Subject: Hedge shears for our budget garden range

Hello,

We supply garden centres and need hand-operated hedge shears for private gardeners who trim a hedge two or three times a year. We expect to sell 100,000 a year and can pay at most €5 each, packed.

They must cut leaves and green shoots up to 10 mm thick. A shoot of that size takes about 400 N at the edges. Our customers push with about 100 N on each handle, and they should manage it with the shoot 50 mm out from the pivot. We want at least 180 mm of cutting edge on each blade, and the blades must open to at least 60°. Someone will lean on a stuck branch, so 300 N on each handle must not bend or loosen anything.

People work at arm's length, so the shears may weigh 0.8 kg at most. With the blades flat on the hedge, the grips need at least 25 mm of clearance above it along the width of the hand. When the shears shut, at least 70 mm must stay free between the grips, so that gloved knuckles don't meet. Closed, they go into a carton 600 mm long and 220 mm wide inside. They don't have to fit any other equipment.

They will be used in damp foliage and kept in a dry shed. The owner must be able to take up wear at the pivot with one ordinary household tool, and to touch up the edges with a sharpening stone.

They will be made by a hand-tool works that has no forge. It can pay for only one large press die, with small tools beside it, and assembles by hand at the bench.

Please send us a design we can price.

Regards,
Purchasing, garden tools

# The design

## What the hands and the hedge ask for

A 10 mm shoot needs 400 N at 50 mm from the pivot, from 100 N on each grip. The grip must therefore be at least 400 × 50 / 100 = 200 mm from the pivot, before friction. I put it at 250 mm, which gives 500 N.

On each lever the hand and the shoot push the same way, so the pivot carries their sum:

- usual cut: 100 + 500 = 600 N
- stuck branch at 50 mm: 300 + 1500 = 1800 N

At 200 mm from the pivot, 100 N gives only 125 N. Thick shoots belong near the root of the blades.

## Choosing the levers

| Question | Option | At the brief's limits | Result |
|---|---|---|---|
| Grip to pivot | 200 mm | 400 N, less pivot drag | Fails |
| | 330 mm | 660 N, but the carton is full and each hand travels 173 mm in a 60° stroke | Rejected |
| | 250 mm | 500 N, 131 mm of travel | Chosen |
| Blade and shank | Separate, riveted | Two more plates, more joints and a second large blank | Rejected on price and tooling |
| | One plate | One die serves both blades | Chosen |
| Plate | 4 mm | Shears weigh about 0.80 kg | No margin |
| | 3 mm | 0.68 kg | Chosen |
| Handle | Steel tube, 28 × 1 mm | 0.16 kg each, total about 0.8 kg | No margin |
| | Moulded plastic | Needs a mould | Rejected on tooling |
| | Turned beech | 0.10 kg each | Chosen |
| Pivot | Rivet | Wear can't be taken up | Fails |
| | Plain bolt | Each stroke can drag the nut round | Rejected |
| | Bolt keyed in one blade | Nut, washers and bolt move together | Chosen |

## Keeping knuckles off the hedge and off each other

Both heels bend 15° out of the shearing plane, toward the nut. With the nut side up, the grips stand above the hedge. For a hand 90 mm wide centred on the grip, the clearance is smallest at its front edge: about 32 mm from the blade face on the hedge. A 10° bend would leave about 17 mm.

Each handle splays 12° from the centre line. Shut, about 88 mm stays free at the front of the hands. At 8° this would be about 60 mm, and at 16° the closed shears would be about 223 mm wide. Both fail.

## Making two stacked blades stop against each other

Each heel carries a lug that meets the other on the centre line, about 60 mm behind the pivot. The blades lie one on the other, so flat lugs would slide past. The lower heel therefore starts its bend 10.4 mm further back than the upper one: 2.8 mm between the mid-planes, divided by tan 15°. This brings both lugs into one plane. When they meet, the edges have crossed by 3 mm at the tips.

There is no separate opening stop. The heels stay clear until 114°, where the lower blade's back wedges under the upper heel's bend.

## An edge that shears and can be sharpened

The inner faces slide on each other, so all bevels face outward. The wide bevel is 13° and about 11 mm across, which thins the blade behind the edge. A 35° sharpening about 0.9 mm wide makes the edge itself. It starts 17 mm ahead of the pivot and runs to the tip, giving just over 200 mm.

Flat blades could gap when a shoot wedges between them. Each free blade therefore curves 1.5 mm toward the other over its last 200 mm, and they press each other flat when shut. I estimate 5 N of contact at the tips, still to be tested.

The steel is C75S at 52 HRC. Stainless would resist damp leaves better but costs more, so the blades are plain carbon steel, oiled.

## A pivot that one spanner adjusts

The upper blade turns on a 9.85 mm shoulder in a 10 mm hole. Its hole is rounded 0.3 mm on the outside and the shoulder stops 0.4 mm short of the inner face, so 2.2 mm bears. At 1800 N that is 1800 / (9.85 × 2.2) = 83 MPa. With the branch at the edge's root, 17 mm out, 4700 N gives 217 MPa, against a bolt yield of about 900 MPa.

Two flats, 8.05 mm apart in an 8.2 mm hole, key the bolt in the lower blade. Both shoulder steps end 0.4 mm short of the blade faces, so the nut can take up wear. A spring washer holds the blades together with an estimated 580 N. The nylon ring keeps the nut where it was set.

## Holding hard steel in wood

The tang runs 99.4 mm into the handle. Its steps are 14.6 and 10.6 mm wide, driven into bores of 14 and 10 mm, so each edge beds 0.3 mm into the beech. That would tend to split the slit nose, so a steel ferrule hoops it first. A cross pin locks ferrule, wood and tang.

The grip is 181 mm behind the ferrule's face. At 300 N, if the wood carried no bending, the narrow step would see 300 × 0.126 = 37.8 N·m. Its section modulus is 3 × 10.6² / 6 = 56 mm³, so the stress is about 670 MPa. The 1.5 mm corner may raise it to about 1050 MPa, still below this steel's yield of roughly 1500 MPa at 52 HRC.

The wood is closer to its limit. If pin and ferrule took no share, the tang's edges would press on it with about 13 MPa at 300 N, and beech starts to crush across the grain at roughly 7 to 10 MPa. I expect about half that with their help, but haven't worked it out.

## How each piece is made

| Piece | Count | Material | Process | What it asks of the shape |
|---|---|---|---|---|
| Blades | 2 | Spring steel C75S | Blanked and pierced in one die, bent soft, bowed, hardened, ground | 1.5 mm corners; 20 mm inside bend radius; 0.1 mm grinding stock; a 0.4 mm land at the edge until sharpening |
| Ferrule | 2 | Steel DC01 | Drawn, trimmed, pierced, tumbled, nickel-chrome plated | Inside corner radius of three wall thicknesses; slot pierced after drawing |
| Handle | 2 | Beech | Turned, step drilled, slit, cross drilled, varnished | Round everywhere; plain drill sizes |
| Bolt | 1 | 23MnB4, class 10.9 | Cold headed, trimmed, thread rolled, hardened, zinc plated | No undercuts |
| Cross pin, ISO 8746 5 × 25 | 2 | C10C steel, zinc plated | Bought | 5 mm hole in the tang |
| M8 washer, spring washer, lock nut | 1 each | Zinc-plated steel | Bought | Standard M8 thread |

The two blades share one outline. Only the pivot hole and the bend differ.

## Building a pair at the bench

1. Press the ferrule on the handle's nose, slot over slit and hole over hole.
2. Press the tang in until the heel's inner edge stops in the end of the slot.
3. Drive the cross pin from the nut's side.
4. Oil the inner faces and lay the upper half on the lower.
5. Put in the bolt, its flats in the lower blade.
6. Add washer, spring washer and nut. Tighten until the blades move smoothly without side play.

## Check against the brief

- **400 N at 50 mm from 100 N:** met, 500 N before friction. Friction at the pivot would have to exceed (500 − 400) × 0.05 = 5 N·m to spoil it. At a coefficient of 0.2, the clamped faces and the shoulder give about 580 × 0.2 × (0.006 + 0.008) + 600 × 0.2 × 0.005 = 2.2 N·m.
- **180 mm of edge:** met, just over 200 mm.
- **Opening of 60°:** met, 114°.
- **300 N on each handle:** the tang and the pivot's bearing hold by calculation; the bent heels and the grip of the wood are to be tested. Before that, the share of pin and ferrule must be worked out, and the tang lengthened if the wood is still overloaded.
- **0.8 kg:** met, about 0.68 kg (blades 0.42, handles 0.20, the rest 0.06).
- **25 mm above the hedge:** met, about 32 mm.
- **70 mm between grips:** met, about 88 mm.
- **Carton 600 × 220 mm:** met, about 522 × 183 mm.
- **Damp foliage:** to be tested. The blades need wiping and oiling.
- **One tool for wear:** met, a 13 mm spanner.
- **Sharpening with a stone:** to be tested at 52 HRC.
- **€5:** not costed. The shared die, carbon steel, one-draw ferrule and standard hardware serve it.
- **100,000 a year, no forge, one large die:** one die blanks both blades and nothing is hot-forged; the hours at press and bench must still be worked out.

Weak spots still open:

- Forced past 114°, the shears bind; a proper opening stop would need another feature on the heels. Either that is added or the buyer agrees to go without.
- The handle bore is unsealed, so the shears must be stored dry. Damp foliage can wet it in use, so it needs a sealer.
- Heel and tang are as hard as the edge. That saves a separate heat treatment and lets 3 mm plate carry the load, but leaves them less tough. If they crack under shock, they must be tempered softer.

design.py (build123d, millimetres) builds the pieces and their assembly, and ends with product, the parts list, where each made piece names the folder of its shop programs. Its other words: bodies: what moves as one, the first standing still; joins: how the copies of a body hold; joints: a tree, each at 0 in the pose drawn; holds_by: the pair that keeps a setting, or hand, or load; lifted: off the floor for this move; stops: copies that meet at the end of a range; order: each copy with the way it comes from, and how far; show: about six seconds of the product at work; yearly: how many are made in a year; spec: the ratings, loads, sizes and flows of such a product.

FILE: design.py
"""Hedge shears: two stamped blades on one bolt, with turned wooden handles and drawn ferrules."""
from math import asin, atan2, degrees, hypot, radians, tan

from build123d import *


# Blades
PLATE, BLADE_L = 3, 220
FACE_STOCK = 0.1  # ground off the inner face
BLADE_T = PLATE - FACE_STOCK
PIVOT_HOLE, KEY_HOLE = 10, 8.2  # diameter, and across the two flats that it has in the lower blade
ROLL_OVER = 0.3  # where the punch enters that hole; it clears the radius under the bolt's head
SPLAY = 12  # of each handle from the centre line
LIFT, BEND_R = 15, 20  # of the heels out of the shearing plane
MID_Z, MID_R = BLADE_T - PLATE / 2, BEND_R + PLATE / 2
BEND_L = radians(LIFT) * MID_R
UPPER_BEND = 35.5  # from the pivot to the start of the bend
LOWER_BEND = UPPER_BEND + 2 * MID_Z / tan(radians(LIFT))  # later, so that the stop lugs meet in one plane
BOW, BOW_L = 1.5, 200  # each free blade curves evenly toward the other, so far at its tip; shut, they lie flat
BEVEL_START = 17  # ahead of the pivot
BEVEL = (0.4, 13)  # land at the edge, angle
SHARPENING = (0, 35)  # takes the land to an edge
WINDOW_R = 6
CORNER_R = 1.5  # sharp corners would chip the punches

# The flat blank, across and along the centre line of the shut shears
EDGE = [(-18, 23), (-12.5, -105), (-1.5, -BLADE_L)]
BACK = [(1.5, -BLADE_L), (12.5, -195), (19.5, -170), (21.5, -145), (20.5, -105), (19, -65), (17.5, -10), (17.5, 30)]
NOTCH = [(-1, 35.5), (-1, 38.5)]
WINDOW = (-15.5, 48.5)
LUG = [(-0.2, 59.5), (-0.2, 65)]  # the bend draws this face onto the centre line
HEEL = (-33.5, 44.5)

# Tang, along y of the blade: its root fills the ferrule's slot and the handle's kerf, and its two steps are driven into the bore
TANG_X, ROOT_Y, ROOT_W = -16, 76.5, 20.6
ROOT_L, STEP_L, TANG_L = 16, 55, 100  # behind the ferrule's face
STEP_D, BORE_D = 14, 10  # of the handle's stepped bore
BITE = 0.6  # by which each step is wider than its bore, so that its edges bed into the wood
RAMP_L, POINT_W = 4, 7
TANG = [(ROOT_W, 0), (ROOT_W, ROOT_L - RAMP_L), (STEP_D + BITE, ROOT_L), (STEP_D + BITE, STEP_L - RAMP_L),
        (BORE_D + BITE, STEP_L), (BORE_D + BITE, TANG_L - RAMP_L), (POINT_W, TANG_L)]

# Ferrule and handle
FERRULE_D, FERRULE_L, FERRULE_R = 29, 17, 2.4
FERRULE_T = 0.6
SLOT_L, SLOT_W, SLOT_R = 21, 6, 1
NOSE_BITE = 0.2  # by which the ferrule squeezes the wood
NOSE_D, NOSE_L, NOSE_R = FERRULE_D - 2 * FERRULE_T + NOSE_BITE, FERRULE_L - FERRULE_T, 3
HANDLE_L, BUTT_D, BUTT_R = 237, 28.5, 8
SWELL = [(30, NOSE_L), (31.5, 60), (30, 105)]  # diameter, place
KERF_L = ROOT_L - FERRULE_T  # sawn across the nose; the ferrule draws its cheeks onto the tang's flats
BORES = [(STEP_D, STEP_L), (BORE_D, TANG_L + RAMP_L)]  # diameter, depth

# Cross pin, ISO 8746 grooved pin with round head: driven from below through ferrule and wood, it grips in the tang
PIN_D, PIN_L, PIN_AT = 5, 25, 9  # diameter, length, place behind the ferrule's face
PIN_HEAD_D, PIN_HEAD_H, PIN_HEAD_R, PIN_POINT = 8.8, 3, 2.8, 0.6
PIN_HOLE, PIN_PILOT = 5.5, 4.9  # in the ferrule, in the wood; the ridges beside its grooves stand 5.2 across

# Pivot bolt, M8: the upper blade turns on its plain shoulder, and two flats on that key it in the lower blade
BOLT_D, FLATS, HEAD_H = 8, 13, 5
HEAD_TURN = 15  # degrees, of the head and its key from the centre line
HEAD_D, HEAD_R = 14.4, 1  # over its blunt corners, radius of their ends
DISH_D, DISH_DEPTH = 11, 0.3
BOLT_L, BOLT_PITCH, THREAD_L, BOLT_POINT = 22, 1.25, 14.5, 0.8
PIVOT_PLAY, UNDER_HEAD_R = 0.15, 0.2
SHOULDER_D, KEY_W = PIVOT_HOLE - PIVOT_PLAY, KEY_HOLE - PIVOT_PLAY
TAKE_UP = 0.4  # by which both steps end short of the blades' faces, so that the nut can take up wear
JOURNAL_L, SHOULDER_L = BLADE_T - TAKE_UP, 2 * BLADE_T - TAKE_UP

# Under the lower blade, all M8: ISO 7089 washer, DIN 127 split spring washer and ISO 10511 nut
HEX_CHAMFER = 30  # degrees
WASHER_BORE, WASHER_D, WASHER_T = 8.4, 16, 1.6
SPRING_W, SPRING_T, SPRING_SWEEP = 3, 2, 350
SPRING_FREE, SPRING_H = 4, 2.2  # free and fitted height
NUT_H, CROWN_H, CROWN_D = 6.8, 2.4, (12.2, 10.4)
OPENING = 114  # until the upper heel meets the lower blade's back


def on_blank(*points):
    """Places given along the shears' centre line, in the blade's own axes."""
    return [Vector(p).rotate(Axis.Z, -SPLAY) for p in points]


def blade_blank():
    """The outline that both blades share, with the pivot at the origin."""
    inner, outer = [[(TANG_X + side * w / 2, ROOT_Y + y) for w, y in TANG] for side in (1, -1)]
    with BuildSketch() as blank:
        with BuildLine():
            ThreePointArc(outer[0], *on_blank(HEEL, EDGE[0]))
            ThreePointArc(*on_blank(*EDGE))
            Line(*on_blank(EDGE[-1], BACK[0]))
            Spline(*on_blank(*BACK))
            Polyline(*on_blank(BACK[-1], *NOTCH, WINDOW, *LUG), *inner, *outer[::-1])
        make_face()
        window, *corners = blank.vertices().sort_by_distance(*on_blank(WINDOW))
        fillet(corners, CORNER_R)
        fillet(blank.vertices().sort_by_distance(window)[0], WINDOW_R)
        with Locations((TANG_X, ROOT_Y + PIN_AT)):
            Circle(PIN_D / 2, mode=Mode.SUBTRACT)
    return blank.face()


def cutting_edge():
    """The line that the wheel follows, from the bevel's root out past the tip."""
    arc = Edge.make_three_point_arc(*on_blank(*EDGE))
    root = (EDGE[0][1] + BEVEL_START) / arc.length
    return Edge.make_three_point_arc(arc @ root, arc @ 0.5, arc @ 1 + (arc % 1) * PLATE)


def two_flats(diameter, across):
    """The section that keys the bolt in the lower blade."""
    with BuildSketch() as key:
        Circle(diameter / 2)
        Rectangle(2 * diameter, across, mode=Mode.INTERSECT)
    return key.face()


def key_hole():
    return Rot(Z=-SPLAY - HEAD_TURN) * two_flats(PIVOT_HOLE, KEY_HOLE)


def make_blade(bend_y, way, pivot_hole):
    """Inner face on z = 0; from bend_y the heel bends down (way -1) or up (way 1)."""
    with BuildPart() as flat:
        with BuildSketch(Plane.XY.offset(-FACE_STOCK)):
            add(blade_blank())
            add(pivot_hole, mode=Mode.SUBTRACT)
        extrude(amount=PLATE)
        fillet(flat.faces().sort_by(Axis.Z)[-1].inner_wires().sort_by(Axis.Y)[0].edges(), ROLL_OVER)
    hinge = Axis((0, bend_y, MID_Z + way * MID_R), (way, 0, 0))

    def across(share):
        return Plane.ZX.offset(bend_y + share * BEND_L)

    def bent(shape, share):
        return (Pos(Y=-share * BEND_L) * shape).rotate(hinge, share * LIFT)

    sections = [bent(section(flat.part, across(k / 8)), k / 8) for k in range(9)]
    heel = bent(split(flat.part, across(1), Keep.TOP), 1)
    edge = cutting_edge()
    with BuildPart() as blade:
        add(flat.part)
        split(bisect_by=across(0), keep=Keep.BOTTOM)
        loft(sections)
        add(heel)
        # The inner face is ground up to a bend that comes toward the wheel, and runs out on one that leaves it.
        with Locations((0, bend_y + max(way, 0) * BEND_L)):
            Box(BLADE_L, 2 * BLADE_L, PLATE, align=(Align.CENTER, Align.MAX, Align.MAX), mode=Mode.SUBTRACT)
        for land, angle in (BEVEL, SHARPENING):
            slope = tan(radians(angle))
            with BuildSketch(Plane(edge @ 0, x_dir=Vector(0, 0, 1).cross(edge % 0), z_dir=edge % 0)):
                Polygon((-1, land - slope), (PLATE / slope, land + PLATE), (-1, land + PLATE), align=None)
            sweep(path=edge, mode=Mode.SUBTRACT)
    return blade.part


def make_upper_blade():
    return make_blade(UPPER_BEND, -1, Circle(PIVOT_HOLE / 2))


def make_lower_blade():
    return make_blade(LOWER_BEND, 1, key_hole())


def make_ferrule():
    with BuildPart() as ferrule:
        with BuildSketch():
            Circle(FERRULE_D / 2)
        extrude(amount=FERRULE_L)
        fillet(ferrule.edges().sort_by(Axis.Z)[0], FERRULE_R)
        offset(amount=-FERRULE_T, openings=ferrule.faces().sort_by(Axis.Z)[-1])
        with BuildSketch():
            RectangleRounded(SLOT_L, SLOT_W, SLOT_R)
        extrude(amount=FERRULE_T, mode=Mode.SUBTRACT)
        with BuildSketch(Plane.ZX), Locations((PIN_AT, 0)):
            Circle(PIN_HOLE / 2)
        extrude(amount=FERRULE_D, mode=Mode.SUBTRACT)
    return ferrule.part


def grip_arcs():
    """Swell, waist and butt of the handle, as radius and place."""
    with BuildLine():
        swell = ThreePointArc([(d / 2, z) for d, z in SWELL])
        waist = TangentArc(swell @ 1, (BUTT_D / 2, HANDLE_L - BUTT_R), tangent=swell % 1)
        butt = TangentArc(waist @ 1, (BUTT_D / 2 - BUTT_R, HANDLE_L), tangent=(0, 1))
    return swell, waist, butt


def make_handle():
    swell, waist, butt = grip_arcs()
    with BuildPart() as handle:
        with BuildSketch(Plane.XZ) as half:
            with BuildLine():
                add([swell, waist, butt])
                Polyline(butt @ 1, (0, HANDLE_L), (0, 0), (NOSE_D / 2, 0), (NOSE_D / 2, NOSE_L), swell @ 0)
            make_face()
            fillet(half.vertices().sort_by_distance((NOSE_D / 2, 0))[0], NOSE_R)
        revolve()
        for diameter, depth in BORES:
            Hole(diameter / 2, depth)
        with BuildSketch():
            Rectangle(FERRULE_D, PLATE)
        extrude(amount=KERF_L, mode=Mode.SUBTRACT)
        with BuildSketch(Plane.ZX.offset(NOSE_D / 2)), Locations((PIN_AT - FERRULE_T, 0)):
            Circle(PIN_PILOT / 2)
        extrude(amount=-PIN_L, mode=Mode.SUBTRACT)
    return handle.part


def make_cross_pin():
    with BuildPart() as pin:
        with BuildSketch():
            Circle(PIN_HEAD_D / 2)
        extrude(amount=PIN_HEAD_H)
        fillet(pin.edges().sort_by(Axis.Z)[-1], PIN_HEAD_R)
        with BuildSketch():
            Circle(PIN_D / 2)
        extrude(amount=-PIN_L)
        chamfer(pin.edges().sort_by(Axis.Z)[0], PIN_POINT)
    return pin.part


def make_bolt():
    with BuildPart() as bolt:
        with BuildSketch():
            Circle(HEAD_D / 2)
        extrude(amount=HEAD_H)
        fillet(bolt.edges().sort_by(Axis.Z)[-1], HEAD_R)
        with BuildSketch():
            RegularPolygon(FLATS / 2, 6, major_radius=False)
        extrude(amount=HEAD_H, mode=Mode.INTERSECT)
        with Locations((0, 0, HEAD_H)):
            Hole(DISH_D / 2, DISH_DEPTH)
        with BuildSketch():
            Circle(SHOULDER_D / 2)
        extrude(amount=-JOURNAL_L)
        fillet(bolt.faces().filter_by(Axis.Z).sort_by(Axis.Z)[1].inner_wires().edges(), UNDER_HEAD_R)
        with BuildSketch():
            add(two_flats(SHOULDER_D, KEY_W))
        extrude(amount=-SHOULDER_L)
        with BuildSketch():
            Circle(BOLT_D / 2)
        extrude(amount=-BOLT_L)
        chamfer(bolt.edges().sort_by(Axis.Z)[0], BOLT_POINT)
    return bolt.part


def make_washer():
    with BuildPart() as washer:
        with BuildSketch():
            Circle(WASHER_D / 2)
        extrude(amount=WASHER_T)
        Hole(WASHER_BORE / 2)
    return washer.part


def make_spring_washer():
    radius, rise = (WASHER_BORE + SPRING_W) / 2, SPRING_H - SPRING_T
    with BuildPart() as washer:
        with BuildLine():
            Helix(rise * 360 / SPRING_SWEEP, rise, radius, center=(0, 0, SPRING_T / 2))
        with BuildSketch(Plane.XZ), Locations((radius, SPRING_T / 2)):
            Rectangle(SPRING_W, SPRING_T)
        sweep(is_frenet=True)
    return washer.part


def make_lock_nut():
    rise = FLATS / 2 * tan(radians(HEX_CHAMFER))
    with BuildPart() as nut:
        with BuildSketch():
            RegularPolygon(FLATS / 2, 6, major_radius=False)
        extrude(amount=NUT_H)
        with BuildSketch(Plane.XZ):
            Polygon((FLATS / 2, 0), (FLATS, 0), (FLATS, rise), align=None)
            Polygon((FLATS / 2, NUT_H), (FLATS, NUT_H - rise), (FLATS, NUT_H), align=None)
        revolve(mode=Mode.SUBTRACT)
        with Locations((0, 0, NUT_H + CROWN_H / 2)):
            Cone(CROWN_D[0] / 2, CROWN_D[1] / 2, CROWN_H)
        Hole(BOLT_D / 2)
    return nut.part


def seat(bend_y, way):
    """Where a ferrule's face stands on the tang's root, with z along the tang and y toward the nut's side."""
    bend = Pos(TANG_X, bend_y, MID_Z + way * MID_R) * Rot(X=way * LIFT)
    return bend * Pos(0, ROOT_Y - bend_y - BEND_L, -way * MID_R) * Rot(X=-90) * Rot(Z=90 + way * 90)


UPPER, LOWER = Rot(Z=SPLAY), Rot(Y=180) * Rot(Z=SPLAY)
SEATS = [UPPER * seat(UPPER_BEND, -1), LOWER * seat(LOWER_BEND, 1)]
TIP = Vector(0, -BLADE_L, -1.1)
SPAN = (SEATS[0] * Pos(0, BUTT_D / 2 - BUTT_R, FERRULE_T + HANDLE_L - BUTT_R)).position - TIP
TILT = degrees(atan2(-SPAN.Z, SPAN.Y) + asin(BUTT_R / hypot(SPAN.Y, SPAN.Z)))
PIVOT = Pos(Z=-TIP.rotate(Axis.X, TILT).Z) * Rot(X=TILT)

if __name__ == "__main__":
    ferrule, handle, pin = make_ferrule(), make_handle(), make_cross_pin()
    under = PIVOT * LOWER * Pos(Z=BLADE_T)
    assembly = Compound(children=[
        PIVOT * UPPER * make_upper_blade(),  # Upper blade-1
        PIVOT * LOWER * make_lower_blade(),  # Lower blade-1
        *[PIVOT * place * ferrule for place in SEATS],  # Ferrule
        *[PIVOT * place * Pos(Z=FERRULE_T) * handle for place in SEATS],  # Handle
        *[PIVOT * place * Pos(0, FERRULE_D / 2, PIN_AT) * Rot(X=-90) * pin for place in SEATS],  # Cross pin
        PIVOT * Pos(Z=BLADE_T) * Rot(Z=HEAD_TURN) * make_bolt(),  # Bolt-1
        under * make_washer(),  # Washer-1
        under * Pos(Z=WASHER_T) * make_spring_washer(),  # Spring washer-1
        under * Pos(Z=WASHER_T + SPRING_H) * make_lock_nut(),  # Lock nut-1
    ])

UP = PIVOT.z_axis.direction
LEFT, RIGHT = [(PIVOT * place).z_axis.direction for place in SEATS]
UNDER_LEFT, UNDER_RIGHT = [(PIVOT * place).y_axis.direction for place in SEATS]
product = {
    "name": "Hedge shears",
    "yearly": 100000,
    "pieces": {
        # The blades are a plain spring steel of 0.75% carbon (C75S), blanked and bent annealed, then hardened to 52 HRC.
        "Upper blade": {"folder": "upper_blade", "material": "spring steel", "finish": "steel"},
        "Lower blade": {"folder": "lower_blade", "material": "spring steel", "finish": "steel"},
        "Ferrule": {"folder": "ferrule", "material": "steel DC01", "finish": "chrome"},
        "Handle": {"folder": "handle", "material": "beech", "finish": "beech"},
        "Cross pin": {"bought": f"grooved pin with round head ISO 8746 {PIN_D} x {PIN_L}",
                      "material": "cold-heading steel C10C", "finish": "zinc steel"},
        "Bolt": {"folder": "bolt", "material": "bolt steel 23MnB4", "finish": "zinc steel",
                 "threads": [{"male": True, "d": BOLT_D, "pitch": BOLT_PITCH, "from": [0, 0, THREAD_L - BOLT_L], "to": [0, 0, -BOLT_L]}]},
        "Washer": {"bought": f"ISO7089 M{BOLT_D}", "finish": "zinc steel"},
        "Spring washer": {"bought": f"split spring washer DIN 127 B{BOLT_D}, free height {SPRING_FREE}",
                          "material": "spring steel", "finish": "zinc steel"},
        "Lock nut": {"bought": f"ISO10511 M{BOLT_D}", "finish": "zinc steel"},
    },
    # The keyed bolt, its washers and its nut all go with the lower blade, so no stroke turns the nut.
    "bodies": {
        "upper half": ["Upper blade-1", "Ferrule-1", "Handle-1", "Cross pin-1"],
        "lower half": ["Lower blade-1", "Ferrule-2", "Handle-2", "Cross pin-2", "Bolt-1", "Washer-1", "Spring washer-1", "Lock nut-1"],
    },
    # The ferrule goes on first and hoops the wood while the tang is driven in; the cross pin then locks all three.
    "joins": [
        ["Ferrule-1", "Handle-1", "press"], ["Upper blade-1", "Handle-1", "press"],
        ["Cross pin-1", "Handle-1", "press"], ["Cross pin-1", "Upper blade-1", "press"],
        ["Ferrule-2", "Handle-2", "press"], ["Lower blade-1", "Handle-2", "press"],
        ["Cross pin-2", "Handle-2", "press"], ["Cross pin-2", "Lower blade-1", "press"],
    ],
    # The spring washer presses the blades together with about 580 N, so they stay as far open as they are left.
    "joints": [{"name": "open", "type": "hinge", "on": "upper half", "moves": "lower half", "at": PIVOT.position, "axis": -UP,
                "range": [0, OPENING], "holds_by": ["Upper blade-1", "Lower blade-1"], "lifted": True}],
    # Shut, the lugs meet. There is no opening lug: far past the working stroke, the lower blade's back wedges under the upper heel's bend.
    "stops": [{"joint": "open", "at": end, "between": ["Upper blade-1", "Lower blade-1"]} for end in (0, OPENING)],
    "order": [
        {"group": "upper half", "steps": [
            {"put": ["Handle-1"]},
            {"put": ["Ferrule-1"], "from": -LEFT, "travel": 2 * FERRULE_L},
            {"put": ["Upper blade-1"], "from": -LEFT, "travel": TANG_L + FERRULE_L},
            {"put": ["Cross pin-1"], "from": UNDER_LEFT, "travel": FERRULE_D}]},
        {"group": "lower half", "steps": [
            {"put": ["Handle-2"]},
            {"put": ["Ferrule-2"], "from": -RIGHT, "travel": 2 * FERRULE_L},
            {"put": ["Lower blade-1"], "from": -RIGHT, "travel": TANG_L + FERRULE_L},
            {"put": ["Cross pin-2"], "from": UNDER_RIGHT, "travel": FERRULE_D}]},
        {"put": ["@lower half"]},
        *[{"put": [copy], "from": UP, "travel": 2 * BOLT_L} for copy in ("@upper half", "Bolt-1")],
        *[{"put": [copy], "from": -UP, "travel": BOLT_L} for copy in ("Washer-1", "Spring washer-1", "Lock nut-1")],
    ],
    "show": [{"move": {"open": angle}, "seconds": 1} for angle in (60, 0, 40, 0, 40, 0)],
    # The arms' full force. A usual 100 N on each grip, 250 from the pivot, shears with 500 N at 50 from it.
    "spec": {"loads": [{"joint": "open", "newtons": 300}]},
}
